**Kick-off: hydraulic control valve for the new forklift**

The truck team needs a lever-operated hydraulic control valve for a mid-range forklift, 2,000 a year. It is a mid-priced truck, so cost matters, but a valve that lets a load drop is worth nothing to us.

**Functions.** Lift (raised by oil, lowered by weight), tilt and two double-acting attachments. Drivers work two at once. A released lever returns to neutral. Trucks with two to five functions will follow, and should reuse the tooling.

**Oil.**
- A fixed pump gives 65 L/min whenever the engine runs, and must idle unloaded.
- The valve limits pump pressure, adjustable from 130 to 180 bar at full flow.
- The return line reaches 30 bar on cold starts.

**Loads.**
- Rated load puts 150 bar in two 50 mm lift rams, geared 2:1 to the forks. ISO 3691-1 allows the forks to sink 100 mm in 10 minutes. The mast has its own lowering-speed regulator.
- A mast leaning out drives its tilt oil with 40 bar, and must stay under the lever's control.
- Attachments need up to 100 bar.

**Interfaces.**
- Lever links are 6 mm thick with 5 mm pins, stand 40 mm apart and move up to 8 mm each way. Holding one at full travel takes 250 N at most. A careless driver can put 1,300 N on a link.
- Hoses arrive from above, on SAE J1926 ports: seven at 7/8-14 for the rams, two at 1 1/16-12 for pump and tank.
- The valve stands on an unmachined welded bracket, which we drill for M10 bolts.

**Limits.** 280 mm along the row of levers, 240 mm along their travel and 115 mm high, without hose fittings. One fitter lifts it: 18 kg at most. It works outdoors in dust and rain, and is hosed down.

**Our shop.** We are valve makers: machining, grinding and hand fitting. We have no form tool for hose ports, and won't buy one.

The designer's answer:

**What the truck asks**

I size the oil passages for 75 L/min and the pressure parts for 207 bar, which leaves room above the pump's 65 L/min and the 180 bar setting. The return side gets 34 bar. Three cases shape the valve: the pump idling through it all day, a rated load hanging on a closed valve, and a load that pushes its own oil out.

**One block or a stack**

A single casting with four bores has no joints to leak. But each truck with another number of functions would need new core boxes, and one spoiled bore would scrap four functions. I choose a stack: an inlet cover, one housing per function and an end cover, on three tie rods. The links fix the housings' pitch at 40 mm.

Three housings are alike. The fourth has a broader, flat-topped body with the same oil passages. The inlet cover has two feet and the end cover one, because three points sit firmly on an unmachined bracket.

**Two levers at once**

In a series circuit the pressures add: 150 bar of lift and 100 of attachment make 250, above the relief. So a 12 mm supply gallery feeds all sections in parallel. The lighter load moves first, which the driver corrects with the levers. A spring-loaded check in each section stops a load from dipping before pump pressure has overtaken it.

With all spools centred, oil runs through an open centre path, turns round in the end cover and comes back through a return gallery. Moving any spool closes that path, except when the forks are lowered.

**Getting the oil round a 16 mm spool**

The centre chambers are 21.5 mm tall, so oil passes both over and under the spool. Their narrowest section is about 86 mm², which means 14.5 m/s at 75 L/min (1,250 cm³/s over 86 mm²). The spool's necks are 10 mm in diameter.

Stroke is 7 mm each way. Feed notches open at 2 mm and drain notches at 2.5 mm. The centre is down to its notches at 2.5 mm and shut at 6.2 mm. Cast flanks are too rough and too loosely placed to meter oil, so every control edge is a machined recess, 19.8 mm in diameter.

**Holding a load on a clearance**

Only the spool's fit holds the forks. Each spool is lapped to its own bore, with 0.008 to 0.010 mm of play on the diameter. With the spool half off centre in its bore, I estimate 18 cm³/min of leakage at 165 bar, a tenth above the rated load. Over 10 minutes that is 180 cm³ on 39.3 cm² of ram, or 46 mm, and 92 mm at the forks. Leakage grows with the cube of the play, so 0.02 mm would let them sink eight times as far. Spools and housings therefore stay paired.

**Loads that push**

The lift port and one tilt port drain only through a pair of milled notches, about 15 mm² at full stroke. With a flow coefficient of 0.65, a mast driving its oil with 40 bar gets about 56 L/min through them. The lift spool has a longer centre neck, which keeps the pump unloaded while the forks sink.

**Keeping the joints shut**

If pump pressure reached the O-ring round a joint, it would act on a 70.2 mm circle: 3,870 mm² × 20.7 MPa = 80 kN. The rods, tightened to 43 N·m above and 24 below, give about 52 kN. So ground faces seal the pressure passages metal to metal, and a shallow groove drains what seeps past them to the return. The O-ring sees return pressure only. I estimate 33 kN of parting force with the return at 34 bar: 25 kN from the return and the pressure passages, and the rest from seepage on the lands round them.

**The lever end**

One spring centres each spool both ways, between two cup-shaped seats. Pushing moves the inner seat and pulling moves the outer one. The stroke ends when the seats meet. The spring's rate is 10.4 N/mm. Squeezed 11 mm in neutral and 18 at full stroke, it gives 114 and 186 N.

The spool's O-rings lie outside the return chambers, with a wiper in front of each. The spring caps have a drain notch at the lowest point.

**Limiting the pressure**

A direct spring on the 12.6 mm main seat would need 125 mm² × 18 MPa = 2.2 kN. I use a pilot: a small poppet on a 2.5 mm hole opens against 72 N, at about 147 bar, and so releases the main piston. All of it sits in one cartridge that screws into the inlet cover. On the highest setting I estimate 180 bar at full flow. There a stop nut, glued to the adjuster, meets the cartridge's body; without it the adjuster could be screwed in past 207 bar. The jam nut is hollowed to cover the stop nut. After 2.2 turns out, at about 110 bar, the adjuster meets an inner stop.

**Making 2,000 a year**

- **Housings and covers** are grey iron, EN-GJL-300, sand cast round cores. That asks for draft, core prints and machining stock. At 207 bar, 4.5 mm of wall round an 11 mm radius has a hoop stress of 51 MPa (20.7 × 11 / 4.5). I estimate up to 136 MPa at the worst corners, against the iron's strength of 300. Those corners take every pressure cycle, so their fatigue life has to be worked out, and proved by pulsing, before release. Joint faces are ground and bores honed. Port cones are milled in fine steps, as there is no form tool.
- **Spools** are 16MnCr5: turned, milled, case hardened, ground, chromed and lapped.
- **Poppets, relief piston and the cartridge's two seats** are hardened 100Cr6, ground on their fits.
- **Spring caps** are die-cast aluminium, at 8,000 a year. **Seal plates** are blanked from 3 mm strip.
- **Tie rods** are quenched and tempered 42CrMo4, threaded on the lathe.
- **Relief body, adjuster, stop nut, jam nut, cap, plug and spring seats** are turned from steel bar. Spool screws are cold headed, and springs coiled.
- **Bought:** nuts, socket screws, washers, O-rings, a back-up ring and wipers.

**Order of assembly**

Each spool enters its own housing from the rear. Rear seals, plate, seats, spring, spool screw and cap follow, then the front seals. Check poppet, spring and joint ring go into the side face. The sections slide onto the rods, the feet are levelled, and the lower nuts are tightened before the upper. The relief cartridge goes into the inlet cover before stacking, and the port plug goes in before testing. The relief is then set to 180 bar against a gauge, and the stop nut is run down to the body with locking compound. Jam nut and cap follow, and the valve is painted.

**Check against the brief**

Two changes called for below are not yet in the model: the counterbalance valve for the tilt line and a separate drain for the relief's pilot.

- **Functions:** met; lift has one port plugged. Two work at once only while the driver throttles the lighter load.
- **Return to neutral:** the spring still pushes with 114 N at the centre; to be tested against seal friction and flow forces.
- **Reuse of tooling:** met for sections and covers; rods change length. With five functions the valve comes to 249 + 40 = 289 mm, over the 280 given here, so the truck team must say what room that truck has.
- **65 L/min, idling unloaded:** open. I estimate 21 bar of loss at 75 L/min, so about 16 at 65, which is 1.7 kW wasted. This is the design's weakest point; measure it first. The brief names no limit, so the truck team must say what loss it allows; if it is less, the centre path has to be widened.
- **130 to 180 bar:** 110 to 180 above return pressure by estimate, to be tested. A cold start adds its 30 bar, so a setting of 180 becomes 210: missed, and just over the 207 I size for, though the iron stays under half its static strength. The pilot needs its own drain to the tank, free of return pressure; that is a tenth hose, which the truck team has yet to agree to. Screwed in too far, the adjuster could burst a hose or the valve, so its stop nut is fixed at 180 bar when the relief is set.
- **Rated load, 150 bar:** to be tested, as the margin is thin. I estimate 11 bar of loss on the way to the rams at 65 L/min, so the pump needs 161. A relief set to 180 at full flow starts to open its main piston at about 163.
- **Attachments, 100 bar:** met; with the same loss the pump needs 111, against the 163 at which the relief starts to open.
- **30 bar return:** met; joints and seals are sized for 34.
- **Sinking:** 92 mm against 100 by estimate, to be tested with the oil at working heat, as thinner oil leaks faster.
- **Lowering:** at 150 bar the notches would pass about 109 L/min, or 0.9 m/s at the forks. The mast's regulator remains essential.
- **Tilt control:** missed. With the engine off, the lever still lets a loaded mast lean out. That could tip the truck, so before release the tilt line needs a counterbalance valve that opens only under pump pressure. Its place, setting and pilot ratio have to be worked out, and its steadiness tested with a loaded mast.
- **Links:** met, with a 6.5 mm slot, 40 mm pitch and 7 mm travel. The pin hole is 5.1 mm, as one of the pin's own 5 mm would leave no running fit.
- **250 N:** the spring takes 186; seal friction and flow forces are to be tested.
- **1,300 N:** met by calculation. The spool screw sees 63 MPa (1,300 / 20.5 mm²), the seats' 1.5 mm floors about 150, and the spring cap's floor about 90. The seats' drawn steel yields at about 375, the cap's aluminium at about 160.
- **Ports:** met. The pump and tank spot faces have the standard's full 41 mm, which makes the inlet cover 43 mm wide; at 39 mm it would have room for only 37.
- **Bracket:** met, with three 10.5 mm holes.
- **Size:** met, at 249 × 215 × 100 mm with spools at full travel.
- **Mass:** about 14.6 kg by estimate, to be weighed.
- **Weather:** wipers, paint and drained caps; to be tested.
- **Cost:** not costed. Lapping each spool to its bore is the price of holding the forks without a valve of their own; the tilt line's counterbalance valve and the pilot's drain cost extra.

design.py (build123d, millimetres) builds the pieces and their assembly, and ends with product, the parts list, where each made piece names the folder of its shop programs. Its other words: bodies: what moves as one, the first standing still; joins: how the copies of a body hold; joints: a tree, each at 0 in the pose drawn; stops: copies that meet at the end of a range; followers: pushed along until they touch; springs: their two ends; order: each copy with the way it comes from, and how far; show: about six seconds of the product at work; stands: false if it is held, hung or bolted down; mounted: what a wall, door or bench holds; part_of: the larger machine; yearly: how many are made in a year; spec: the ratings, loads, sizes and flows of such a product. Part 1 of 2:

FILE: design.py
"""Four-spool sectional hydraulic control valve: open centre, parallel circuit, 75 L/min, 207 bar."""
from functools import cache
from math import radians, sqrt, tan

from build123d import *


# Threads: major diameter, pitch, tap drill
UNC_1_4 = (6.35, 1.27, 5.1)
UNF_5_16 = (7.938, 1.058, 6.9)
UNF_3_8 = (9.525, 1.058, 8.5)
UNEF_3_8 = (9.525, 0.794, 8.7)
UNF_7_8 = (22.225, 1.814, 20.5)
UN_1_1_16 = (26.988, 2.117, 25)

# O-ring ports: thread, mouth and depth of the seal cone, tapped depth, drilled depth
WORK_PORT = (UNF_7_8, 23.9, 2.7, 19.5, 22.3)  # SAE J1926-1 size -10, with 16.7 of full thread
MAIN_PORT = (UN_1_1_16, 29.2, 3.5, 22.2, 25.4)  # SAE J1926-1 size -12, with 19 of full thread
RELIEF_PORT = (*WORK_PORT[:3], 16.5, 35.5)  # cone and thread of size -10, drilled on across the tank chamber
CONE_ANGLE, LEAD_ANGLE = 15, 30

# O-rings: bore, cord
JOINT_RING, SPOOL_RING, PORT_RING = (63.09, 3.53), (15.54, 2.62), (19.18, 2.46)  # AS568 -230, -114 and -910
NOSE_RING, ADJUSTER_RING = (15.6, 1.78), (8.5, 1.5)  # AS568 -016 and a metric ring

# The stack: sections side by side along x, spools along y; all castings in grey iron EN-GJL-300
SECTIONS, PITCH = 4, 40
HALF, END, TOP = PITCH / 2, 70, 93
STOCK, DRAFT, PRINT = 2, 1.5, 20
PAD_Z, PAD_R = 42, 39
UPPER_ROD, UPPER_HOLE = (0, 84.5), 10.3
LOWER_RODS, LOWER_HOLE, ROD_BOSS_R = [(-32.5, 14), (32.5, 14)], 8.5, 9.5
GROOVE_OD, GROOVE_W, GROOVE_DEPTH = 70.2, 4.8, 2.7
DRAIN_W, DRAIN_DEPTH = 4, 1  # leads what seeps across a joint to the return gallery, so the O-ring holds tank pressure only
SEEP_PATH, SEEP_W, SEEP_DEPTH = [(21.5, 27.5), (26.5, 38), (25.5, 49), (21.5, 45)], 15.875, 0.5  # drained hollows keep the sealing lands narrow

# Housings, outside
PORT_Y, PORT_BOSS_R, NECK_W, NECK_DROP, RIB_W, CROWN_R = 35, 18.8, 14, 1, 17, 4
RECESS_Z, RECESS_D, RECESS_DEPTH = 74.5, 13.5, 1.5
NARROW_FACE = [(0, 4), (3, 4.5), (5, 11.5), (15, 13.5), (16, 30), (15, 49), (18.2, 62), (18.2, 79), (8.5, TOP + STOCK),
               (-8.5, TOP + STOCK), (-18.2, 79), (-18.2, 62), (-15, 49), (-16, 30), (-15, 5)]
WIDE_W, WIDE_BOTTOM, WIDE_R, WIDE_CROWN_W = 38, 12.5, 11, 39.4
WIDE_SPOT_D, SPOT_DEPTH = 34, 0.5
TOP_PAD, TOP_PAD_Y, TOP_PAD_R = 11, -8, 2.5

# Housings, inside
BORE_Z, BORE_D, STROKE = 40, 16, 7
CENTRE, BRIDGE, WORK, TANK = (3.5, 10), (20, 26.5), (34, 39.5), (47, 54.5)  # cast chambers on both sides of the middle
EDGE_STOCK, EDGE_D, EDGE_W = 1.5, 19.8, 4.5  # every control edge is recessed out of its chamber's flank
CENTRE_EDGE, FEED_EDGE, TANK_EDGE = (chamber[0] - EDGE_STOCK for chamber in (CENTRE, WORK, TANK))
BRIDGE_EDGE, DRAIN_EDGE = (chamber[1] + EDGE_STOCK for chamber in (BRIDGE, WORK))
EDGE_CUTS = [CENTRE_EDGE, BRIDGE_EDGE - EDGE_W, FEED_EDGE, DRAIN_EDGE - EDGE_W, TANK_EDGE]
CHAMBER_R, CHAMBER_Z, CHAMBER_RISE = 11, 41, 3  # bridge and work chambers rise at full width, so the oil gets round the spool
CENTRE_Z, CENTRE_ROUND, CROSSOVER = (28.5, 50), 2.5, 4  # the centre path runs over and under the spool, as it carries the idling pump's whole flow
RETURN_SLOT, RETURN_Z = (24, 8), 20
RETURN_GALLERY = [(22, 15.5), (27, 21), (46, 21), (TANK[1] - 0.2, 31), (TANK[1] - 0.2, CHAMBER_Z), (TANK[0] + 0.2, CHAMBER_Z),
                  (TANK[0] + 0.2, 30.5), (42, 26), (16, 26), (12, 24.5)]
BRIDGE_X, BRIDGE_W, CHECK_ROOM, CROWN_T, LEG_TOP = -4, 16.5, 10, 5, 56
BRIDGE_SHOULDER, BRIDGE_FLOOR, CROWN_ANGLES, CROWN_END = (-18.5, 68), 54, (25, 75, 15), ((-0.5, 64), 29)
SUPPLY, SUPPLY_D, NOSE_ROOM, WALL = (7.6, 60.5), 12, 7, 4.5
CHECK, GUIDE_D, CHECK_LIFT, SEAT_STOCK = (-10.5, 61), 13, 4, 1.5
CHECK_SEAT, SEAT_X = (10, 0.5, GUIDE_D - 0.2), BRIDGE_X - SEAT_STOCK  # a seat's hole, land and spot face
CORE_BORE_D, CORE_PORT_D, CORE_R, BRIDGE_R, CORE_WALL = 12, 16, 1.8, 2.3, 4
GLAND_D, GLAND_DEPTH, WIPER_D, WIPER_T, WIPER_LIP = 20.5, 6.5, 22, 3, 1  # for a cased wiper 16 x 22 x 3/4
GLAND_STEPS = [(WIPER_D, 0, 0.3), (GLAND_D, WIPER_T, 0.4), (BORE_D, GLAND_DEPTH, 0.6)]  # diameter, depth of its mouth, lead-in

# Seal plates and their 1/4-20 socket screws
PLATE_T, PLATE_R, PLATE_HOLE = 3.04, 15, 18  # 11 gauge strip
EAR_RADIUS, EAR_TILT, EAR_R, EAR_HOLE = 22.5, 34, 6.8, 6.8
EARS = [(0, EAR_RADIUS), (0, -EAR_RADIUS)]
EAR_TAP, EAR_DRILL = 13.5, 15.5
HEAD_D, HEAD_H, KEY = 9.5, 6.35, 4.76
FRONT_SCREW, REAR_SCREW = 15.9, 19.05
WASHER_D, WASHER_BORE, WASHER_T = 9.2, 6.5, 2  # high-collar lock washer, drawn without its split

# Spring pack
CUP_L, CUP_D, CUP_BORE, CUP_FLOOR, CUP_HOLE, CUP_FLANGE_D, CUP_FLANGE_T = 13.5, 19.2, 16.5, 1.5, 8.2, 25, 1.5
CUP_LEAD = 0.4
PACK_Y, PACK_L = END + PLATE_T, 2 * CUP_L + STROKE
SHOULDER_D, SHOULDER_L, STUD_L, BUTTON_D, BUTTON_H, BUTTON_SOCKET = 8, 2 * CUP_FLOOR + STROKE, 13, 12.5, 4, 3
CAP_BORE, CAP_WALL, CAP_FLANGE_T, CAP_FLANGE_R, CAP_W, CAP_DRAIN = 26, 2.2, 4, 18, 35, (4, 1.5)

# Spools
PLAY, CHROME = 0.02, 0.01  # of check poppets and relief piston in their bores, and the lapped chrome a side, which a spool is drawn without
SPOOL_PLAY = 0.01  # at most, and 0.008 at least: each spool is lapped to its own bore, as this fit alone holds the load
SPOOL_D, NECK_D, NECK_R = BORE_D - SPOOL_PLAY - 2 * CHROME, 10, 1
SPOOL_TIP, SPOOL_STEP, SPOOL_TAIL = -98.5, -82, PACK_Y + CUP_L - CUP_FLOOR
CLEVIS_D, CLEVIS_SLOT, SLOT_END, PIN_Y, PIN_D, LEAD_IN = 14.8, 6.5, -83, -93, 5.1, 1.2  # the hole runs free on a 5 mm pin
TAIL_TAP, TAIL_DRILL = 15, 17.5
BALANCE_Y, BALANCE_W, BALANCE_DEPTH = [-36.5, -14.5, 14.5, 36.5], 0.7, 0.3

# Metering
NOTCH_D, NOTCH_W, NOTCH_DEPTH = 12.7, 3.175, 2.5  # opposite pairs from a No. 404 keyseat cutter, 16 mm2 a pair
NOTCH_HALF = sqrt(NOTCH_DEPTH * (NOTCH_D - NOTCH_DEPTH))
FEED_OPENS, DRAIN_OPENS, PORT_FULL, CENTRE_FULL, CENTRE_SHUTS = 2, 2.5, 5, 2.5, 6.2  # travel from neutral; between these the notches meter
CENTRE_NOTCH = CENTRE_EDGE + CENTRE_SHUTS - NOTCH_HALF
CAST_LAP = 2  # a neck stays so far from the cast flanks between centre and bridge at full stroke
# Necks: start, end and the places of their notches
CENTRE_NECK = (-CENTRE_EDGE - CENTRE_FULL, CENTRE_EDGE + CENTRE_FULL, -CENTRE_NOTCH, CENTRE_NOTCH)
IDLE_NECK = (STROKE + CAST_LAP - BRIDGE[0], CENTRE_NECK[1], CENTRE_NOTCH)  # the pump stays unloaded while lowering
FEED_NECK = (CENTRE[1] + STROKE + CAST_LAP, FEED_EDGE - PORT_FULL, FEED_EDGE - FEED_OPENS - NOTCH_HALF)
DRAIN_NECK = (DRAIN_EDGE + PORT_FULL, 55, DRAIN_EDGE + DRAIN_OPENS + NOTCH_HALF)
BRAKE_NECK = (DRAIN_EDGE + STROKE + 1, *DRAIN_NECK[1:])  # never opens all round: a sinking load or leaning mast drains by the notches alone
FRONT_FEED, FRONT_DRAIN, FRONT_BRAKE = ((-end, -start, -notch) for start, end, notch in (FEED_NECK, DRAIN_NECK, BRAKE_NECK))
LIFT_NECKS = [FRONT_BRAKE, FRONT_FEED, IDLE_NECK, DRAIN_NECK]
TILT_NECKS = [FRONT_BRAKE, FRONT_FEED, CENTRE_NECK, FEED_NECK, DRAIN_NECK]
DOUBLE_NECKS = [FRONT_DRAIN, *TILT_NECKS[1:]]

# Inlet cover, about the plane of its ports
INLET_HALF, INLET_END, INLET_TOP, INLET_BOTTOM, INLET_BODY, INLET_BULGE = 21.5, 44.5, 86, 3, 16.5, 18
INLET_X = -HALF - INLET_HALF
MAIN_Y, MAIN_BOSS_R, MAIN_SEAT_Z = 23, 21.3, TOP - SPOT_DEPTH
MAIN_SPOT_D = 41  # the full spot face of size -12, which sets the cover's width
INLET_NUT_X, UPPER_SPOT_D, LOWER_SPOT_D = -14, 21, 18
FOOT_Y, FOOT_END, FOOT_H, FOOT_HOLE, INLET_FOOT, INLET_FOOT_X = 55, 64, 14, 10.5, (-4, 18), 7
RELIEF_Z, RELIEF_Y, RELIEF_SPOT_D = 50, -42, 31
RELIEF_CHAMBER, RELIEF_CHAMBER_R, INLET_CORE_W = (-29.5, -7.5), 12.5, 20
NOSE_BORE, NOSE_LEAD, NOSE_DRILL = 19.05, 0.6, 46  # through the wall between tank chamber and pump passage
PUMP_PASSAGE = [(1.5, 29), (13.5, 29), (13.5, 60), (7, 64.5), (2, 74), (-30, 74), (-30, 67.5), (-3.5, 67.5), (1.5, 61.5)]
CENTRE_FEED_Z = (31.5, 49.5)  # from the pump passage to the first section's centre path
PUMP_CORE_W, PUMP_CORE_R = 14, 3  # narrow and well rounded, as it bears every pressure cycle
SUPPLY_FEED, SUPPLY_X = ((7.5, 55.5), 5), (0, 13)  # the gallery is part of the pump core, and rises from it under the tank port
TANK_PASSAGE = [(-24, 15), (23, 15), (23, 19), (34, 27), (34, 72), (22, 72), (22, 24.5), (-10, 24.5), (-10, 45), (-24, 45)]

# End cover, from its joint face
COVER_X = (SECTIONS - 1) * PITCH + HALF
COVER_PARTING, FLANGE_T, COVER_L, BARREL_R, BARREL_DRAFT, COVER_NUT_X = 8, 10.5, 42, 34, 2.5, 32
COVER_RIB_W, COVER_FOOT, COVER_FOOT_X = 21, (21, 29), 12
BLOCK_Y, BLOCK_TOP, BLOCK_BOTTOM, BLOCK_R = (12, 45), 94.5, 46, 15
LUG, LUG_STEPS = (27, 74), [(14, 54), (11, 65)]  # radius and end of each step
TURN_MOUTH, TURN_X, TURN_R, TURN_BRANCH = ((-12, 12), (16, 50)), (9, 32), 24.5, ((21, 62), (29, 76), 17)

# Relief cartridge, outward from its spot face
BODY_AF, COLLAR_D, COLLAR_L, BODY_L, JAM_AF, JAM_T, ACORN_AF, ACORN_L = 28.575, 27, 16, 28.5, 25.4, 12, 20.637, 10.5
STOP_AF, STOP_T, JAM_ROOM = 14.3, 4, (18, 6)  # the stop nut is glued to the adjuster at 180 bar; the jam nut's hollow clears it at every setting
ACORN_RING, ACORN_DIMPLE = (9, 0.4), (4, 0.8)
STUD_END, UNDERCUT_D, UNDERCUT_W = -12.5, 19.4, 3.15  # SAE J1926-3 stud end
SLEEVE_D, SLEEVE_END = UNDERCUT_D, RELIEF_Y - RELIEF_CHAMBER[1]
SPIGOT_D, SPIGOT_L, SEAT_BORE, PRESS = 15.5, 3, 12.6, 0.025  # the main seat has 94 % of the piston's area
NOSE_D, NOSE_L, NOSE_ROOT_D, NOSE_GROOVE, BACKUP_T = NOSE_BORE - 0.05, 9, 16.3, (3.6, 7.3), 1.2
MAIN_SEAT = SLEEVE_END + SPIGOT_L
GALLERY_END, OUTLETS, OUTLET_D, OUTLET_Z = MAIN_SEAT + 3, 6, 4.5, MAIN_SEAT + 2.5
PISTON_D, PISTON_L, PISTON_LIFT = GUIDE_D - PLAY, 12, 1.5  # it seals by its ground fit
PISTON_NOSE, PISTON_BORE, PISTON_GROOVES, ORIFICE = 0.6, 8, (7, 9.5), 0.8
PILOT_SEAT = MAIN_SEAT + PISTON_L + PISTON_LIFT
PILOT_SEAT_D, PILOT_SEAT_T, PILOT_HOLE, PILOT_BORE, PILOT_LIFT = 12.7, 3, 2.5, 11.8, 1
PILOT_FACE = PILOT_SEAT + PILOT_SEAT_T
PILOT_DRAIN, PILOT_DRAIN_Z = 1.5, PILOT_FACE + 1.5
PILOT_HEAD_D, PILOT_HEAD, PILOT_STEM_D, PILOT_L = 11.5, (4, 7), 5.7, 15
ADJUSTER_Z, ADJUSTER_L, ADJUSTER_NECK, ADJUSTER_KEY, ADJUSTER_SOCKET = 10.67, 33.3, (8.3, 2), 4.76, 5
PLUNGER_D, PLUNGER_L, PLUNGER_BORE, PLUNGER_LEAD = 10.8, 5.5, 11, (5, 6.2)  # it goes in from the nose, so it can't be screwed out
ADJUSTER_TURNS = 2.2  # out from the highest setting, at the stop nut, to the inner stop
ADJUSTER_STOP = ADJUSTER_Z + PLUNGER_L + ADJUSTER_TURNS * UNEF_3_8[1]
RING_ROOT_D, RING_Z, RING_W = 8.6, 1.5, 2
ACORN_TAP, ACORN_DRILL = 7.2, 8.4

# Check poppets, from their seat
POPPET_L, POPPET_NOSE, POPPET_STEM_D, POPPET_BORE, POPPET_FLOOR = HALF - SEAT_X - CHECK_LIFT, 1.25, 11.5, 9, 3
POPPET_STEM, POPPET_VENT, POPPET_VENT_Z = 8, 2, 5.5

# Port plug
PLUG_AF, PLUG_H, PLUG_COLLAR_D, PLUG_COLLAR, PLUG_TURN = 25.4, 7, 25.3, 1.5, 34

# Tie rods of quenched and tempered bar, tightened to 43 N m above and 24 below: 52 kN against 25 kN of oil; nuts across flats and high
UPPER_NUT, LOWER_NUT, ROD_PROUD, ROD_THREAD = (14.3, 8.3), (12.7, 6.7), 2.5, 20
GRIP = (INLET_X + INLET_NUT_X, COVER_X + COVER_NUT_X)

# Springs: outer diameter, wire, active coils, free length, fitted length
CENTRING_SPRING = (25, 2.6, 4, 42, PACK_L - 2 * CUP_FLANGE_T)  # 114 N in neutral, 186 N at full stroke
CHECK_SPRING = (8.5, 0.7, 8, 29.5, POPPET_L + CHECK_LIFT - POPPET_FLOOR)  # opens at 0.6 bar
PISTON_SPRING = (7.5, 0.8, 5, 16, PISTON_L + PISTON_LIFT - POPPET_FLOOR)
PILOT_SPRING = (9, 1.5, 7, 22.8, ADJUSTER_Z - PILOT_FACE - PILOT_HEAD[1])  # the relief opens at 163 bar and passes full flow at 180; 32 bar less for each turn out

ON = (Align.CENTER, Align.CENTER, Align.MIN)
UNDER = (Align.CENTER, Align.CENTER, Align.MAX)
CUT = Mode.SUBTRACT


def across(y):
    """The plane square to the spools at y, with x to the right and z up."""
    return Plane.XZ.offset(-y)


def spool_end(side):
    """The mouth of the bore on the front (-1) or rear (1) face: z outward, y toward a screw."""
    return Location((0, side * END, BORE_Z), (-90 * side, 0, side * EAR_TILT))


def turned(points, axis=Axis.Z):
    """A round body from its half section, given as (radius, place along the axis)."""
    with BuildPart() as body:
        with BuildSketch(Plane.XZ if axis == Axis.Z else Plane.XY):
            Polygon(*points, align=None)
        revolve(axis=axis)
    return body.part


def rounded(points, radius):
    with BuildSketch() as outline:
        Polygon(*points, align=None)
        fillet(outline.vertices(), radius)
    return outline.sketch


def oblong(ys, zs, radius):
    return rounded([(ys[0], zs[0]), (ys[1], zs[0]), (ys[1], zs[1]), (ys[0], zs[1])], radius)


def drafted(outline, parting, *ends, angle=DRAFT):
    """An outline seen along the rods, drawn from the parting plane to each end, with draft."""
    halves = []
    for end in ends:
        with BuildPart() as half:
            with BuildSketch(Plane.YZ.offset(parting)):
                add(outline)
            extrude(amount=end - parting, dir=(1, 0, 0))
            draft([f for f in half.faces() if abs(f.normal_at().X) < 0.5], Plane((parting, 0, 0), z_dir=(end - parting, 0, 0)), angle)
        halves.append(half.part)
    return halves[0] + halves[1:]


def hexagon(af, start, stop):
    """A length of hexagon bar with both ends chamfered at 30 degrees."""
    inner, outer = af / 2 - 0.3, 0.6 * af
    drop = (outer - inner) * tan(radians(30))
    with BuildPart() as bar:
        with BuildSketch(Plane.XY.offset(start)):
            RegularPolygon(af / 2, 6, major_radius=False)
        extrude(amount=stop - start)
        add(turned([(0, start), (inner, start), (outer, start + drop), (outer, stop - drop), (inner, stop), (0, stop)]), mode=Mode.INTERSECT)
    return bar.part


def socket(af, top, depth):
    with BuildPart() as room:
        with BuildSketch(Plane.XY.offset(top)):
            RegularPolygon(af / 2, 6, major_radius=False)
        extrude(amount=-depth)
    return room.part


def drilled(d, depth, point=140):
    """The room that a drill leaves, downward from z = 0."""
    return turned([(0, 0), (d / 2, 0), (d / 2, -depth), (0, -depth - d / 2 / tan(radians(point / 2)))])


def tapped(thread, length, depth, point=140):
    return drilled(thread[2], depth, point) + drilled(thread[0], length, 180)


def cone_foot(port):
    """The radius at which a port's seal cone turns into its 45 degree chamfer."""
    return port[1] / 2 - port[2] * tan(radians(CONE_ANGLE))


def port_hole(port, spot_d=0):
    """An O-ring port, downward from its seal face, with the spot face above it."""
    (d, _, drill), mouth, cone, thread, depth = port
    rim, foot = max(spot_d, mouth + 1) / 2, cone_foot(port)
    return turned([(0, 5), (rim, 5), (rim, 0), (mouth / 2, 0), (foot, -cone), (d / 2, d / 2 - foot - cone), (d / 2, -thread),
                   (drill / 2, -thread), (drill / 2, -depth), (0, -depth)])


def led_in(d, mouth, lead, depth):
    """A bore from z = -mouth down to -depth, with a lead-in for a seal."""
    return turned([(0, -mouth), (d / 2 + lead, -mouth), (d / 2, -mouth - lead / tan(radians(LEAD_ANGLE))), (d / 2, -depth), (0, -depth)])


def seat_hole(d, land, spot_d):
    """A poppet's seat at z = 0: a spot face in the cast wall, a 45 degree land and the hole through the wall."""
    r, above = d / 2, 2 * SEAT_STOCK
    return turned([(0, above), (spot_d / 2, above), (spot_d / 2, 0), (r + land, 0), (r, -land), (r, -WALL - 1), (0, -WALL - 1)])


def joint_outline(pad_r, rib_w, rib_top):
    """A disc with a boss for each tie rod, seen along the rods."""
    with BuildSketch() as outline:
        with Locations((0, PAD_Z)):
            Circle(pad_r)
            Rectangle(rib_w, rib_top - PAD_Z, align=(Align.CENTER, Align.MIN))
        with Locations(*LOWER_RODS):
            Circle(ROD_BOSS_R)
        fillet([v for v in outline.vertices() if v.Y < rib_top - 1], 7)
        fillet(outline.vertices().group_by(Axis.Y)[-1], rib_w / 3)
    return outline.sketch


def rod_holes():
    with BuildPart() as holes:
        with BuildSketch(Plane.YZ):
            with Locations(UPPER_ROD):
                Circle(UPPER_HOLE / 2)
            with Locations(*LOWER_RODS):
                Circle(LOWER_HOLE / 2)
        extrude(amount=2 * PITCH, both=True)
    return holes.part


def nut_seats(x, way):
    with BuildPart() as spots:
        with BuildSketch(Plane.YZ.offset(x)):
            with Locations(UPPER_ROD):
                Circle(UPPER_SPOT_D / 2)
            with Locations(*LOWER_RODS):
                Circle(LOWER_SPOT_D / 2)
        extrude(amount=way * HALF)
    return spots.part

def ring_groove(x):
    """The O-ring groove in the joint face at x, its drain, and the hollows beside the pressure passages."""
    with BuildPart() as groove:
        with BuildSketch(Plane.YZ.offset(x)):
            with Locations((0, PAD_Z)):
                Circle(GROOVE_OD / 2)
                Circle(GROOVE_OD / 2 - GROOVE_W, mode=CUT)
        extrude(amount=-GROOVE_DEPTH)
        with BuildSketch(Plane.YZ.offset(x)):
            with Locations((0, RETURN_Z)):
                Rectangle(DRAIN_W, RETURN_Z - PAD_Z + (GROOVE_OD - GROOVE_W) / 2, align=(Align.CENTER, Align.MAX))
        extrude(amount=-DRAIN_DEPTH)
        with BuildSketch(Plane.YZ.offset(x)):
            Polygon(*SEEP_PATH, align=None)
            offset(amount=SEEP_W / 2)
            mirror(about=Plane.YZ)
        extrude(amount=-SEEP_DEPTH)
    return groove.part

def housing_face(wide):
    """The outline of a housing, seen along its spool."""
    with BuildSketch() as face:
        if wide:
            w, top = WIDE_W / 2, TOP + STOCK + 0.1
            Polygon((0, WIDE_BOTTOM - 0.5), (w, WIDE_BOTTOM), (w, top), (-w, top), (-w, WIDE_BOTTOM), align=None)
            fillet(face.vertices().group_by(Axis.Y)[-1], WIDE_R)
            fillet(face.vertices().group_by(Axis.Y)[1], 2)
        else:
            Polygon(*NARROW_FACE, align=None)
            fillet([v for v in face.vertices() if 20 < v.Y < TOP], 12)
            fillet([v for v in face.vertices() if 4 < v.Y < 20], 2)
            with Locations((0, BORE_Z)), PolarLocations(EAR_RADIUS, 2, 90 - EAR_TILT):
                Circle(EAR_R + 0.2)
    return face.sketch


@cache
def housing_casting(wide):
    """The outside of a housing as cast, parted at x = 0, with stock on the joint faces, the ends and the top."""
    half, end, top, rib = HALF + STOCK, END + STOCK, TOP + STOCK, RIB_W / 2
    far = half + 5
    lean = far * tan(radians(DRAFT))
    with BuildPart() as casting:
        # Port bosses, the neck between them and the rib for the upper rod
        with BuildSketch(Plane.XY.offset(PAD_Z)) as crown:
            if wide:
                SlotCenterToCenter(2 * PORT_Y, WIDE_CROWN_W, rotation=90)
            else:
                with GridLocations(0, 2 * PORT_Y, 1, 2):
                    Circle(PORT_BOSS_R)
                Rectangle(NECK_W, 2 * PORT_Y)
            Polygon((0, -rib), (far, lean - rib), (far, rib - lean), (0, rib), (-far, rib - lean), (-far, lean - rib), align=None)
            fillet([v for v in crown.vertices() if 1 < abs(v.X) < half and abs(v.Y) < PORT_Y - 1], 2.5)
        extrude(amount=top - PAD_Z)
        fillet([e for e in casting.edges().group_by(Axis.Z)[-1] if abs(e.center().X) < far - 1], CROWN_R)
        with BuildSketch(Plane.XZ):
            Polygon((0, PAD_Z + 1), (half, PAD_Z + 28), (half, top + 1), (-half, top + 1), (-half, PAD_Z + 28), align=None)
        extrude(amount=end, both=True, mode=Mode.INTERSECT)
        # Body round the bore, with the sites for port reliefs above it; it meets the bosses without a blend
        with BuildSketch(Plane.XZ):
            add(housing_face(wide))
        body = extrude(amount=end, both=True, mode=Mode.PRIVATE)
        add(body if wide else body - Pos(Z=PAD_Z + 20) * Box(PITCH, 2 * PORT_Y - 4, TOP, align=ON, mode=Mode.PRIVATE))
        if not wide:  # the necks stay as cast, below the faced rib and bosses
            with BuildSketch(Plane.XY.offset(TOP - NECK_DROP)):
                Rectangle(2 * NECK_W, 2 * PORT_Y - PORT_BOSS_R)
                Polygon((0, -rib - 1), (far, lean - rib - 1), (far, rib + 1 - lean), (0, rib + 1), (-far, rib + 1 - lean), (-far, lean - rib - 1), align=None, mode=CUT)
                with GridLocations(0, 2 * PORT_Y, 1, 2):
                    Circle(PORT_BOSS_R + 0.3, mode=CUT)
            extrude(amount=2 * STOCK, mode=CUT)
        # Joint pads
        add(drafted(joint_outline(PAD_R + 1, RIB_W - 2, TOP - 1), 0, -half, half))
        add(drafted(oblong((0.1 - end, end - 0.1), (-TOP, top - 0.1), 1), 0, -far, far), mode=Mode.INTERSECT)
    return casting.part


def slab(plane, outline, thickness, radius=CORE_R):
    """A part of a core: an outline drawn out from a plane, with its edges rounded."""
    with BuildPart() as part:
        with BuildSketch(plane):
            add(outline)
        extrude(amount=thickness)
        fillet([e for f in part.faces().filter_by(plane) for e in f.edges()], radius)
    return part.part


def disc(place, radius):
    with BuildSketch() as outline:
        with Locations(place):
            Circle(radius)
    return outline.sketch


def return_slot():
    with BuildSketch() as outline:
        with Locations((0, RETURN_Z)):
            SlotOverall(*RETURN_SLOT)
    return outline.sketch


def bridge_outline():
    """From both bridge chambers up round the load check and over the supply gallery, 4.5 or more from air, ports and upper rod."""
    inner, outer, radius = BRIDGE[0] + 0.2, BRIDGE[1] - 0.2, SUPPLY_D / 2 + CORE_WALL
    start, sweep, under = CROWN_ANGLES
    with BuildSketch() as arch:
        with BuildLine():
            roof, floor = CenterArc(SUPPLY, radius + CROWN_T, start, sweep), CenterArc(SUPPLY, radius, under, 180 - under)
            back = PolarLine(roof @ 0, outer - (roof @ 0).X, start - 90, length_mode=LengthMode.HORIZONTAL)
            belly = PolarLine(floor @ 0, inner - (floor @ 0).X, under - 90, length_mode=LengthMode.HORIZONTAL)
            top = PolarLine(roof @ 1, (roof @ 1).X - CHECK[0], start + sweep + 90)
            Polyline(back @ 1, (outer, CHAMBER_Z), (inner, CHAMBER_Z), belly @ 1)
            Polyline(top @ 1, BRIDGE_SHOULDER, (-outer, LEG_TOP), (-outer, CHAMBER_Z), (-inner, CHAMBER_Z), (-inner, BRIDGE_FLOOR),
                     ((floor @ 1).X, BRIDGE_FLOOR), floor @ 1)
        make_face()
        fillet([v for v in arch.vertices() if (Vector(v) - SUPPLY).length > radius + CROWN_T + 1 or v.Y < LEG_TOP], BRIDGE_R + 0.5)
    return arch.sketch


@cache
def housing_cores():
    # The oil passages with their core prints: the main core, which is shot in parts and glued up, and the supply core
    out, port_floor = HALF + STOCK + PRINT, TOP - WORK_PORT[4]
    crossover = oblong((-CENTRE[1] - 0.5, CENTRE[1] + 0.5), (CENTRE_Z[0] - 0.5, CENTRE_Z[1] + 0.5), CENTRE_ROUND + 1)
    with BuildSketch() as crown:
        add(bridge_outline())
        with Locations(Location(*CROWN_END)):
            Rectangle(END, END, align=(Align.MAX, Align.CENTER), mode=CUT)
        fillet(crown.vertices().sort_by(Axis.X)[:2], BRIDGE_R + 0.1)
    with BuildSketch() as tall:
        with Locations((0, CHAMBER_Z + CHAMBER_RISE / 2)):
            SlotCenterToCenter(CHAMBER_RISE, 2 * CHAMBER_R, rotation=90)
    with BuildPart() as main:
        with Locations(across(0)), Locations((0, BORE_Z)):
            Cylinder(CORE_BORE_D / 2, 2 * (END + STOCK + PRINT))
        for side in (-1, 1):
            for (start, stop), outline in ((BRIDGE, tall.sketch), (WORK, tall.sketch), (TANK, disc((0, CHAMBER_Z), CHAMBER_R))):
                add(slab(across(max(side * start, side * stop)), outline, stop - start))
            # The centre path comes in behind the middle land and leaves in front of it
            with BuildSketch(mode=Mode.PRIVATE) as chamber:
                with Locations((-side * HALF / 2, sum(CENTRE_Z) / 2)):
                    SlotCenterToCenter(HALF, CENTRE_Z[1] - CENTRE_Z[0])
            add(slab(across(max(side * y for y in CENTRE)), chamber.sketch, CENTRE[1] - CENTRE[0], CENTRE_ROUND))
            add(slab(Plane.YZ.offset(side * (HALF - CROSSOVER)), crossover, side * (out + 1 - HALF + CROSSOVER), CENTRE_ROUND))
            # Riser from the work chamber to its port
            with BuildSketch(Plane.XY.offset(CHAMBER_Z)):
                with Locations((0, side * sum(WORK) / 2)):
                    SlotOverall(CORE_PORT_D + 3, WORK[1] - WORK[0] - 0.2)
            extrude(amount=port_floor + 5 - CHAMBER_Z)
            add(slab(Plane.XY.offset(port_floor + STOCK), disc((0, side * PORT_Y), CORE_PORT_D / 2), WORK_PORT[4] + STOCK + PRINT))
        # Return gallery: from both tank chambers, over the lower rods, to the slot through the stack
        gallery = rounded([*RETURN_GALLERY, *[(-y, z) for y, z in RETURN_GALLERY[::-1]]], CORE_R + 0.1)
        add(slab(Plane.YZ.offset(0.3 - CHAMBER_R), gallery, 2 * CHAMBER_R - 0.6))
        add(slab(Plane.YZ.offset(-out), return_slot(), 2 * out))
        # Bridge: shallow under the load check's guide, deep in its crown and legs
        add(slab(Plane.YZ.offset(BRIDGE_X), bridge_outline(), CHECK_ROOM, BRIDGE_R))
        for deep in (crown.sketch, oblong((0.1 - BRIDGE[1], -0.1 - BRIDGE[0]), (CHAMBER_Z - 0.1, LEG_TOP), BRIDGE_R + 0.5)):
            add(slab(Plane.YZ.offset(BRIDGE_X + 0.2), deep, BRIDGE_W - 0.2, BRIDGE_R))
    with BuildSketch() as nose_room:
        SlotCenterPoint((Vector(SUPPLY) + CHECK) / 2, CHECK, SUPPLY_D + 0.4)
    return main.part, slab(Plane.YZ.offset(-out), disc(SUPPLY, SUPPLY_D / 2), 2 * out) + slab(Plane.YZ.offset(BRIDGE_X - WALL), nose_room.sketch, -NOSE_ROOM)


def housing(wide):
    with BuildPart() as part:
        add(housing_casting(wide))
        Box(PITCH, 2 * END, TOP, align=ON, mode=Mode.INTERSECT)
        add([*housing_cores(), rod_holes(), ring_groove(HALF)], mode=CUT)
        with Locations(Plane.YZ.offset(SEAT_X)), Locations(CHECK):
            add(seat_hole(*CHECK_SEAT), mode=CUT)
            with Locations((0, 0, WALL)):
                Cylinder(GUIDE_D / 2, PITCH, align=ON, mode=CUT)
        for side in (-1, 1):
            with Locations(*[across(side * (y + EDGE_W / 2)) for y in EDGE_CUTS]), Locations((0, BORE_Z)):
                Cylinder(EDGE_D / 2, EDGE_W, mode=CUT)
            with Locations((0, side * PORT_Y, TOP - SPOT_DEPTH * wide)):
                add(port_hole(WORK_PORT, WIDE_SPOT_D * wide), mode=CUT)
            with Locations(Location((0, side * END, RECESS_Z), (-90 * side, 0, 0))):
                add(drilled(RECESS_D, RECESS_DEPTH), mode=CUT)
            with Locations(spool_end(side)):
                for step, depth in zip(GLAND_STEPS, (WIPER_T, GLAND_DEPTH, END)):
                    add(led_in(*step, depth), mode=CUT)
                with Locations(*EARS):
                    add(tapped(UNC_1_4, EAR_TAP, EAR_DRILL), mode=CUT)
        if wide:
            with BuildSketch(Plane.XY.offset(TOP)):
                with Locations((0, TOP_PAD_Y)):
                    RectangleRounded(TOP_PAD, TOP_PAD, TOP_PAD_R)
            extrude(amount=-SPOT_DEPTH, mode=CUT)
    return part.part


def make_narrow_housing():
    return housing(False)


def make_wide_housing():
    return housing(True)


@cache
def inlet_casting():
    """The outside of the inlet cover as cast, parted at x = 0, with stock on the joint face, on top and under the feet."""
    face, top = INLET_HALF + STOCK, TOP + STOCK
    with BuildPart() as casting:
        with BuildSketch(Plane.XY.offset(INLET_TOP - 20)) as crown:
            Rectangle(2 * INLET_BODY - 1, 2 * MAIN_Y)
            with GridLocations(0, 2 * MAIN_Y, 1, 2):
                Circle(MAIN_BOSS_R)
            fillet([v for v in crown.vertices() if abs(v.Y) < MAIN_Y - 1], 6)
        extrude(amount=top - INLET_TOP + 20)
        fillet(casting.edges().group_by(Axis.Z)[-1], 1.8)
        chamfer(casting.edges().group_by(Axis.Z)[0], 4.5)
        add(drafted(oblong((-INLET_END, INLET_END), (INLET_BOTTOM, INLET_TOP - 10), 4), 0, -INLET_BODY, INLET_BODY))
        add(drafted(oblong((-INLET_END, INLET_END), (2 * FOOT_H, INLET_TOP), 3), 0, -INLET_BULGE, INLET_BODY))
        add(drafted(joint_outline(PAD_R + 0.5, RIB_W, top - 0.3), 0, face))
        add(drafted(oblong((-END, END), (-TOP, top - 0.1), 1), 0, -PITCH, PITCH), mode=Mode.INTERSECT)
        with BuildSketch(Plane.XY.offset(-2 * STOCK)):
            add(oblong(INLET_FOOT, (-FOOT_END, FOOT_END), 4))
        feet = extrude(amount=2 * FOOT_H, mode=Mode.PRIVATE)
        add(feet & drafted(oblong((0.1 - FOOT_END, FOOT_END - 0.1), (-STOCK, FOOT_H), 1.5), 0, -HALF, HALF))
    return casting.part


@cache
def inlet_cores():
    # The pump core (front port to centre path, supply gallery and relief) and the tank core (rear port to return slot and relief chamber)
    out, port_floor, half = INLET_HALF + STOCK + PRINT, MAIN_SEAT_Z - MAIN_PORT[4], INLET_CORE_W / 2
    ports = [slab(Plane.XY.offset(port_floor + STOCK), disc((0, y), half + 1), TOP + PRINT - port_floor) for y in (-MAIN_Y, MAIN_Y)]
    centre = oblong((CENTRE[0] - 0.5, CENTRE[1]), CENTRE_FEED_Z, PUMP_CORE_R)
    with BuildPart() as pump:
        for x, section in zip(SUPPLY_X, (SUPPLY_FEED, (SUPPLY, SUPPLY_D / 2))):
            with BuildSketch(Plane.YZ.offset(x)):
                add(disc(*section))
        loft()
        extrude(pump.faces().sort_by(Axis.X)[-1], out - SUPPLY_X[1])
        add([ports[0], slab(Plane.YZ.offset(-PUMP_CORE_W / 2), rounded(PUMP_PASSAGE, PUMP_CORE_R + 0.1), PUMP_CORE_W, PUMP_CORE_R), slab(Plane.YZ, centre, out)])
    with BuildPart() as tank:
        add([ports[1], slab(Plane.YZ.offset(1 - half), rounded(TANK_PASSAGE, CORE_R + 0.5), 2 * half - 2), slab(Plane.YZ, return_slot(), out)])
        add(slab(across(RELIEF_CHAMBER[1]), disc((0, RELIEF_Z), RELIEF_CHAMBER_R), RELIEF_CHAMBER[1] - RELIEF_CHAMBER[0]))
        add(slab(across(RELIEF_CHAMBER[0] + 5), disc((0, RELIEF_Z), CORE_PORT_D / 2), RELIEF_CHAMBER[0] + 5 + INLET_END + PRINT))
    return pump.part, tank.part


def make_inlet_cover():
    with BuildPart() as part:
        add(inlet_casting())
        with Locations((INLET_HALF, 0, 0)):
            Box(2 * PITCH, 2 * END, TOP, align=(Align.MAX, Align.CENTER, Align.MIN), mode=Mode.INTERSECT)
        add([*inlet_cores(), rod_holes(), nut_seats(INLET_NUT_X, -1), ring_groove(INLET_HALF)], mode=CUT)
        with Locations((0, -MAIN_Y, MAIN_SEAT_Z), (0, MAIN_Y, MAIN_SEAT_Z)):
            add(port_hole(MAIN_PORT, MAIN_SPOT_D), mode=CUT)
        with Locations(across(RELIEF_Y)), Locations((0, RELIEF_Z)):
            add(port_hole(RELIEF_PORT, RELIEF_SPOT_D), mode=CUT)
            add(led_in(NOSE_BORE, RELIEF_PORT[4], NOSE_LEAD, NOSE_DRILL), mode=CUT)
        with Locations((INLET_FOOT_X, -FOOT_Y), (INLET_FOOT_X, FOOT_Y)):
            Cylinder(FOOT_HOLE / 2, 3 * FOOT_H, mode=CUT)
    return part.part


@cache
def cover_casting():
    """The end cover as cast, parted within its flange, with stock on the joint face, the nut seats and under the foot."""
    taper = tan(radians(BARREL_DRAFT))
    with BuildPart() as casting:
        # Barrel and flange
        with BuildSketch(Plane.XY.offset(PAD_Z)) as half:
            Polygon((1, 0), (COVER_L, 0), (COVER_L, BARREL_R - (COVER_L - COVER_PARTING) * taper),
                    (FLANGE_T, BARREL_R - (FLANGE_T - COVER_PARTING) * taper), (FLANGE_T, PAD_R - 0.6), (1, PAD_R - 0.3), align=None)
            fillet([v for v in half.vertices() if v.X > 1 and v.Y > 0], 2)
        revolve(axis=Axis((0, 0, PAD_Z), (1, 0, 0)))
        add(drafted(joint_outline(PAD_R, COVER_RIB_W, BLOCK_TOP - 0.5), COVER_PARTING, -STOCK))
        add(drafted(joint_outline(BARREL_R, COVER_RIB_W, BLOCK_TOP - 0.5), COVER_PARTING, COVER_NUT_X + 1.5, angle=BARREL_DRAFT))
        block = drafted(oblong((0, BLOCK_Y[1]), (BLOCK_BOTTOM, BLOCK_TOP), 2.5), COVER_PARTING, -STOCK, COVER_L)
        with BuildSketch() as plan:
            Polygon((-STOCK, -1), (COVER_NUT_X - 1, -1), (COVER_NUT_X - 1, BLOCK_Y[0] - 1), (COVER_L + 1, BLOCK_Y[0] + 0.5),
                    (COVER_L + 1, BLOCK_Y[1] + 0.5), (-STOCK, BLOCK_Y[1] + 0.5), align=None)
            fillet(plan.vertices().group_by(Axis.Y)[-1].sort_by(Axis.X)[0], BLOCK_R + STOCK)
        add(block & extrude(amount=2 * TOP, mode=Mode.PRIVATE))
        for radius, end in LUG_STEPS:
            with Locations(across(end)), Locations(LUG):
                Cylinder(radius, end - BLOCK_Y[1] + 5, align=ON)
            fillet(casting.edges().filter_by_position(Axis.Y, end - 0.1, end + 0.1).sort_by(SortBy.LENGTH)[-1], 1.5)
        # Foot, flat under the washer of an M10 bolt, and blended into the lower rod's boss
        rod_y = LOWER_RODS[0][0]
        with BuildSketch(Plane.XY.offset(-2 * STOCK)) as plan:
            Polygon((1, rod_y), (1, -FOOT_END - 0.5), (COVER_FOOT[0], 0.2 - FOOT_END), (COVER_FOOT[1], rod_y), align=None)
            fillet(plan.vertices().sort_by(Axis.Y)[0], COVER_PARTING - 1)
            fillet(plan.vertices().sort_by_distance((COVER_FOOT[0], -FOOT_END))[0], 13)
        foot = extrude(amount=3 * FOOT_H, mode=Mode.PRIVATE)
        with BuildSketch(mode=Mode.PRIVATE) as side:
            Polygon((-END, -STOCK), (rod_y - 1, -STOCK), (rod_y - 1, 22), (rod_y - 4, 22), (rod_y - 10, FOOT_H), (-END, FOOT_H), align=None)
            fillet(side.vertices().sort_by_distance((rod_y - 10, FOOT_H))[0], 4.5)
        add(foot & drafted(side.sketch, COVER_PARTING, 0, COVER_L))
    return casting.part


@cache
def cover_core():
    # The chamber that turns the centre flow into the return gallery, with its branch to the unused outlet site
    with BuildSketch() as chamber:
        add(disc((0, BORE_Z), TURN_R))
        SlotCenterPoint(*TURN_BRANCH)
        fillet([v for v in chamber.vertices() if abs((Vector(v) - (0, BORE_Z)).length - TURN_R) < 0.1 and v.Y > BORE_Z + 1], 4)
    mouth = slab(Plane.YZ.offset(-STOCK - PRINT), oblong(*TURN_MOUTH, 7), STOCK + PRINT + TURN_X[0] + 5)
    return mouth + slab(Plane.YZ.offset(TURN_X[0]), chamber.sketch, TURN_X[1] - TURN_X[0])


def make_end_cover():
    with BuildPart() as part:
        add(cover_casting())
        Box(2 * PITCH, 3 * END, 2 * TOP, align=(Align.MIN, Align.CENTER, Align.MIN), mode=Mode.INTERSECT)
        add([cover_core(), rod_holes(), nut_seats(COVER_NUT_X, 1)], mode=CUT)
        with Locations((COVER_FOOT_X, -FOOT_Y)):
            Cylinder(FOOT_HOLE / 2, 3 * FOOT_H, mode=CUT)
    return part.part

def spool(necks):
    r, neck, clevis, groove = SPOOL_D / 2, NECK_D / 2, CLEVIS_D / 2, SPOOL_D / 2 - BALANCE_DEPTH
    with BuildPart() as part:
        with BuildSketch() as half:
            Polygon((0, SPOOL_TIP), (clevis - LEAD_IN, SPOOL_TIP), (clevis, SPOOL_TIP + LEAD_IN), (clevis, SPOOL_STEP), (r, SPOOL_STEP + LEAD_IN),
                    (r, SPOOL_TAIL - LEAD_IN), (clevis, SPOOL_TAIL), (0, SPOOL_TAIL), align=None)
            for a, b, *_ in necks:
                Polygon((neck, a), (BORE_D, a), (BORE_D, b), (neck, b), align=None, mode=CUT)
            fillet([v for v in half.vertices() if abs(v.X - neck) < 0.01], NECK_R)
            with Locations(*[(groove, y) for y in BALANCE_Y]):
                Rectangle(1, BALANCE_W, align=(Align.MIN, Align.CENTER), mode=CUT)
        revolve(axis=Axis.Y)
        with Locations(*[(0, y) for _, _, *notches in necks for y in notches]), GridLocations(2 * (r - NOTCH_DEPTH) + NOTCH_D, 0, 2, 1):
            Cylinder(NOTCH_D / 2, NOTCH_W, mode=CUT)
        with BuildSketch():
            with Locations((0, SPOOL_TIP)):
                SlotOverall(2 * (SLOT_END - SPOOL_TIP), CLEVIS_SLOT, rotation=90)
        extrude(amount=BORE_D, both=True, mode=CUT)
        with Locations(Plane.YZ), Locations((PIN_Y, 0)):
            Cylinder(PIN_D / 2, BORE_D, mode=CUT)
        with Locations(Location((0, SPOOL_TAIL, 0), (-90, 0, 0))):
            add(tapped(UNC_1_4, TAIL_TAP, TAIL_DRILL), mode=CUT)
    return part.part


def make_spool():
    return spool(DOUBLE_NECKS)

def make_tilt_spool():
    return spool(TILT_NECKS)


def make_lift_spool():
    return spool(LIFT_NECKS)


def plate_outline(radius):
    with BuildSketch() as outline:
        Circle(radius)
        SlotCenterPoint((0, 0), EARS[0], 2 * EAR_R)
        fillet([v for v in outline.vertices() if Vector(v).length < radius + 0.1 and abs(v.Y) > 1], 7)
    return outline.sketch


def make_seal_plate():
    with BuildPart() as part:
        with BuildSketch():
            add(plate_outline(PLATE_R))
            Circle(PLATE_HOLE / 2, mode=CUT)
            with Locations(*EARS):
                Circle(EAR_HOLE / 2, mode=CUT)
        extrude(amount=PLATE_T)
    return part.part


def cap_drain():
    """The notch in a spring cap's flange, at the lowest point of its bore."""
    width, depth = CAP_DRAIN
    with BuildPart() as notch:
        with BuildSketch(Plane.XZ):
            Trapezoid(width, depth, 75, align=(Align.CENTER, Align.MIN))
        extrude(amount=-EAR_RADIUS)
    return Rot(Z=-EAR_TILT) * notch.part


def make_spring_cap():
    floor, mouth = CAP_BORE / 2, CAP_BORE / 2 + PACK_L * tan(radians(DRAFT))
    with BuildPart() as part:
        with BuildSketch():
            add(plate_outline(CAP_FLANGE_R))
            Rectangle(CAP_W, 4 * EAR_RADIUS, mode=Mode.INTERSECT)
        extrude(amount=CAP_FLANGE_T)
        draft([f for f in part.faces() if abs(f.normal_at().Z) < 0.5], Plane.XY, 2 * DRAFT)
        Cone(mouth + CAP_WALL, floor + CAP_WALL, PACK_L + CAP_WALL, align=ON)
        fillet(part.edges().group_by(Axis.Z)[-1], CAP_WALL)
        fillet(part.edges().filter_by_position(Axis.Z, CAP_FLANGE_T - 0.1, CAP_FLANGE_T + 0.1).sort_by(SortBy.LENGTH)[-1], 0.8)
        Cone(mouth, floor, PACK_L, align=ON, mode=CUT)
        fillet(part.edges().filter_by_position(Axis.Z, PACK_L - 0.1, PACK_L + 0.01).sort_by(SortBy.LENGTH)[0], 0.45)
        with Locations(*EARS):
            Cone(EAR_HOLE / 2 + 0.2, EAR_HOLE / 2, CAP_FLANGE_T, align=ON, mode=CUT)
        add(cap_drain(), mode=CUT)
    return part.part


def make_spring_seat():
    return turned([(CUP_BORE / 2, 0), (CUP_FLANGE_D / 2, 0), (CUP_FLANGE_D / 2, CUP_FLANGE_T), (CUP_D / 2, CUP_FLANGE_T), (CUP_D / 2, CUP_L - 0.5),
                   (CUP_D / 2 - 0.5, CUP_L), (CUP_HOLE / 2 + CUP_LEAD, CUP_L), (CUP_HOLE / 2, CUP_L - CUP_LEAD),
                   (CUP_HOLE / 2, CUP_L - CUP_FLOOR), (CUP_BORE / 2, CUP_L - CUP_FLOOR)])


def make_spool_screw():
    (d, pitch, _), tip = UNC_1_4, -SHOULDER_L - STUD_L
    with BuildPart() as part:
        Cylinder(BUTTON_D / 2, BUTTON_H, align=ON)
        fillet(part.edges().group_by(Axis.Z)[-1], 0.5)
        Cylinder(SHOULDER_D / 2, SHOULDER_L, align=UNDER)
        Cylinder((d - 0.65 * pitch) / 2, -tip, align=UNDER)
        with Locations((0, 0, tip)):
            Cylinder(d / 2, STUD_L - 1.5, align=ON)
        add(socket(KEY, BUTTON_H, BUTTON_SOCKET), mode=CUT)
    return part.part


def poppet_outline():
    """Nose, stem and guide of a check poppet whose seat lies at z = 0, as (radius, z)."""
    seat, r, guide = CHECK_SEAT[0] / 2 + CHECK_SEAT[1], POPPET_STEM_D / 2, (GUIDE_D - PLAY) / 2
    return [(seat - POPPET_NOSE, -POPPET_NOSE), (r, r - seat), (r, POPPET_STEM), (guide, POPPET_STEM + guide - r), (guide, POPPET_L)]


def make_check_poppet():
    with BuildPart() as part:
        add(turned([(0, -POPPET_NOSE), *poppet_outline(), (POPPET_BORE / 2, POPPET_L), (POPPET_BORE / 2, POPPET_FLOOR), (0, POPPET_FLOOR)]))
        with Locations(Plane.YZ), Locations((0, POPPET_VENT_Z)):
            Cylinder(POPPET_VENT / 2, GUIDE_D, mode=CUT)
    return part.part


def make_main_seat():
    r, nose, root, bore, (a, b) = (SPIGOT_D + PRESS) / 2, NOSE_D / 2, NOSE_ROOT_D / 2, SEAT_BORE / 2, NOSE_GROOVE
    return turned([(bore, -NOSE_L), (nose - 0.4, -NOSE_L), (nose, 0.7 - NOSE_L), (nose, -b), (root, -b), (root, -a), (nose, -a), (nose, 0),
                   (r, 0), (r, SPIGOT_L - 0.5), (r - 0.2, SPIGOT_L), (bore, SPIGOT_L)])


def piston_cone():
    """The 90 degree cone that shuts the main seat at z = 0, as (radius, z)."""
    return [(r, r - SEAT_BORE / 2) for r in (SEAT_BORE / 2 - PISTON_NOSE, PISTON_D / 2)]


def make_relief_piston():
    r, pocket, hole = PISTON_D / 2, PISTON_BORE / 2, ORIFICE / 2
    with BuildPart() as part:
        add(turned([(hole, -PISTON_NOSE), *piston_cone(), (r, PISTON_L), (pocket, PISTON_L), (pocket, POPPET_FLOOR), (hole, POPPET_FLOOR)]))
        with Locations(*[(0, 0, z - BALANCE_W / 2) for z in PISTON_GROOVES]):
            add(tube(GUIDE_D, PISTON_D - 2 * BALANCE_DEPTH, BALANCE_W), mode=CUT)
    return part.part


def make_pilot_seat():
    r = (PILOT_SEAT_D + PRESS) / 2
    return turned([(PILOT_HOLE / 2, 0), (r, 0), (r, PILOT_SEAT_T - 0.4), (r - 0.1, PILOT_SEAT_T), (PILOT_HOLE / 2, PILOT_SEAT_T)])


def pilot_cone():
    """The 60 degree cone that shuts the pilot hole at z = 0, as (radius, z)."""
    return [(r, (r - PILOT_HOLE / 2) / tan(radians(30))) for r in (0.6, PILOT_STEM_D / 2)]


def make_pilot_poppet():
    (tip, base), stem, head = pilot_cone(), PILOT_STEM_D / 2, PILOT_HEAD_D / 2
    return turned([(0, tip[1]), tip, base, (stem, PILOT_HEAD[0]), (head, PILOT_HEAD[0]), (head, PILOT_HEAD[1]), (stem, PILOT_HEAD[1]),
                   (stem, PILOT_L - 0.5), (stem - 0.5, PILOT_L), (0, PILOT_L)])


def make_adjuster():
    r, plunger, root, neck, start = UNEF_3_8[0] / 2, PLUNGER_D / 2, RING_ROOT_D / 2, ADJUSTER_NECK[0] / 2, PLUNGER_L + ADJUSTER_NECK[1]
    with BuildPart() as part:
        add(turned([(0, 0), (plunger - 0.3, 0), (plunger, 0.3), (plunger, RING_Z), (root, RING_Z), (root, RING_Z + RING_W), (plunger, RING_Z + RING_W),
                    (plunger, PLUNGER_L), (neck, PLUNGER_L), (neck, start), (r, start), (r, ADJUSTER_L - 0.5), (r - 0.5, ADJUSTER_L), (0, ADJUSTER_L)]))
        add(socket(ADJUSTER_KEY, ADJUSTER_L, ADJUSTER_SOCKET), mode=CUT)
        with Locations((0, 0, ADJUSTER_L)):
            add(drilled(ADJUSTER_KEY + 0.04, ADJUSTER_SOCKET + 1.5), mode=CUT)
    return part.part


def stud_end(collar_d, collar_l):
    """An SAE -10 stud end below z = 0, with the collar that seats on the port."""
    r, neck = UNF_7_8[0] / 2, UNDERCUT_D / 2
    return turned([(0, STUD_END), (neck, STUD_END), (r, STUD_END + r - neck), (r, -UNDERCUT_W), (neck, -UNDERCUT_W), (neck, 0),
                   (collar_d / 2, 0), (collar_d / 2, collar_l), (0, collar_l)])


def relief_bores():
    """From the nose inward: main seat, piston, pilot seat, pilot poppet and the lead-in for the adjuster's seal, as (radius, z)."""
    steps = [(SPIGOT_D, SLEEVE_END, GALLERY_END), (GUIDE_D, GALLERY_END, PILOT_SEAT), (PILOT_SEAT_D, PILOT_SEAT, PILOT_FACE), (PILOT_BORE, PILOT_FACE, PLUNGER_LEAD[0])]
    return [*[(d / 2, z) for d, *ends in steps for z in ends], (PLUNGER_BORE / 2, PLUNGER_LEAD[1])]


def make_relief_body():
    with BuildPart() as part:
        add([stud_end(COLLAR_D, COLLAR_L), hexagon(BODY_AF, COLLAR_L, BODY_L)])
        Cylinder(SLEEVE_D / 2, -SLEEVE_END, align=UNDER)
        add(turned([(0, SLEEVE_END), *relief_bores(), (PLUNGER_BORE / 2, ADJUSTER_STOP), (0, ADJUSTER_STOP)]), mode=CUT)
        Cylinder(UNEF_3_8[0] / 2, BODY_L, align=ON, mode=CUT)
        for d, z, count in ((OUTLET_D, OUTLET_Z, OUTLETS), (PILOT_DRAIN, PILOT_DRAIN_Z, 2)):
            with Locations((0, 0, z)), PolarLocations(SLEEVE_D / 2, count):
                Cylinder(d / 2, SLEEVE_D, rotation=(0, 90, 0), mode=CUT)
    return part.part


def nut(af, height, thread):
    with BuildPart() as part:
        add(hexagon(af, 0, height))
        Cylinder(thread[0] / 2, height, align=ON, mode=CUT)
    return part.part


def make_jam_nut():
    with BuildPart() as part:
        add(nut(JAM_AF, JAM_T, UNEF_3_8))
        Cylinder(JAM_ROOM[0] / 2, JAM_ROOM[1], align=ON, mode=CUT)
    return part.part


def make_stop_nut():
    return nut(STOP_AF, STOP_T, UNEF_3_8)


def make_relief_cap():
    with BuildPart() as part:
        add(hexagon(ACORN_AF, 0, ACORN_L))
        add(tapped(UNEF_3_8, ACORN_TAP, ACORN_DRILL, 180), rotation=(180, 0, 0), mode=CUT)
        with Locations((0, 0, ACORN_L)):
            for d, depth in (ACORN_RING, ACORN_DIMPLE):
                Cylinder(d / 2, depth, align=UNDER, mode=CUT)
    return part.part


def make_port_plug():
    with BuildPart() as part:
        add([stud_end(PLUG_COLLAR_D, PLUG_COLLAR), hexagon(PLUG_AF, PLUG_COLLAR, PLUG_H)])
    return part.part


def rod_length(nut_size):
    return GRIP[1] - GRIP[0] + 2 * (nut_size[1] + ROD_PROUD)


def rod(thread, nut_size):
    with BuildPart() as part:
        Cylinder(thread[0] / 2, rod_length(nut_size))
        chamfer(part.edges().filter_by(GeomType.CIRCLE), 0.7)
    return part.part


def make_upper_rod():
    return rod(UNF_3_8, UPPER_NUT)


def make_lower_rod():
    return rod(UNF_5_16, LOWER_NUT)


def tube(outer, bore, length):
    return turned([(bore / 2, 0), (outer / 2, 0), (outer / 2, length), (bore / 2, length)])


def coil(outer, wire, coils, free, fitted):
    return tube(outer, outer - 2 * wire, fitted)


def make_centring_spring():
    return coil(*CENTRING_SPRING)
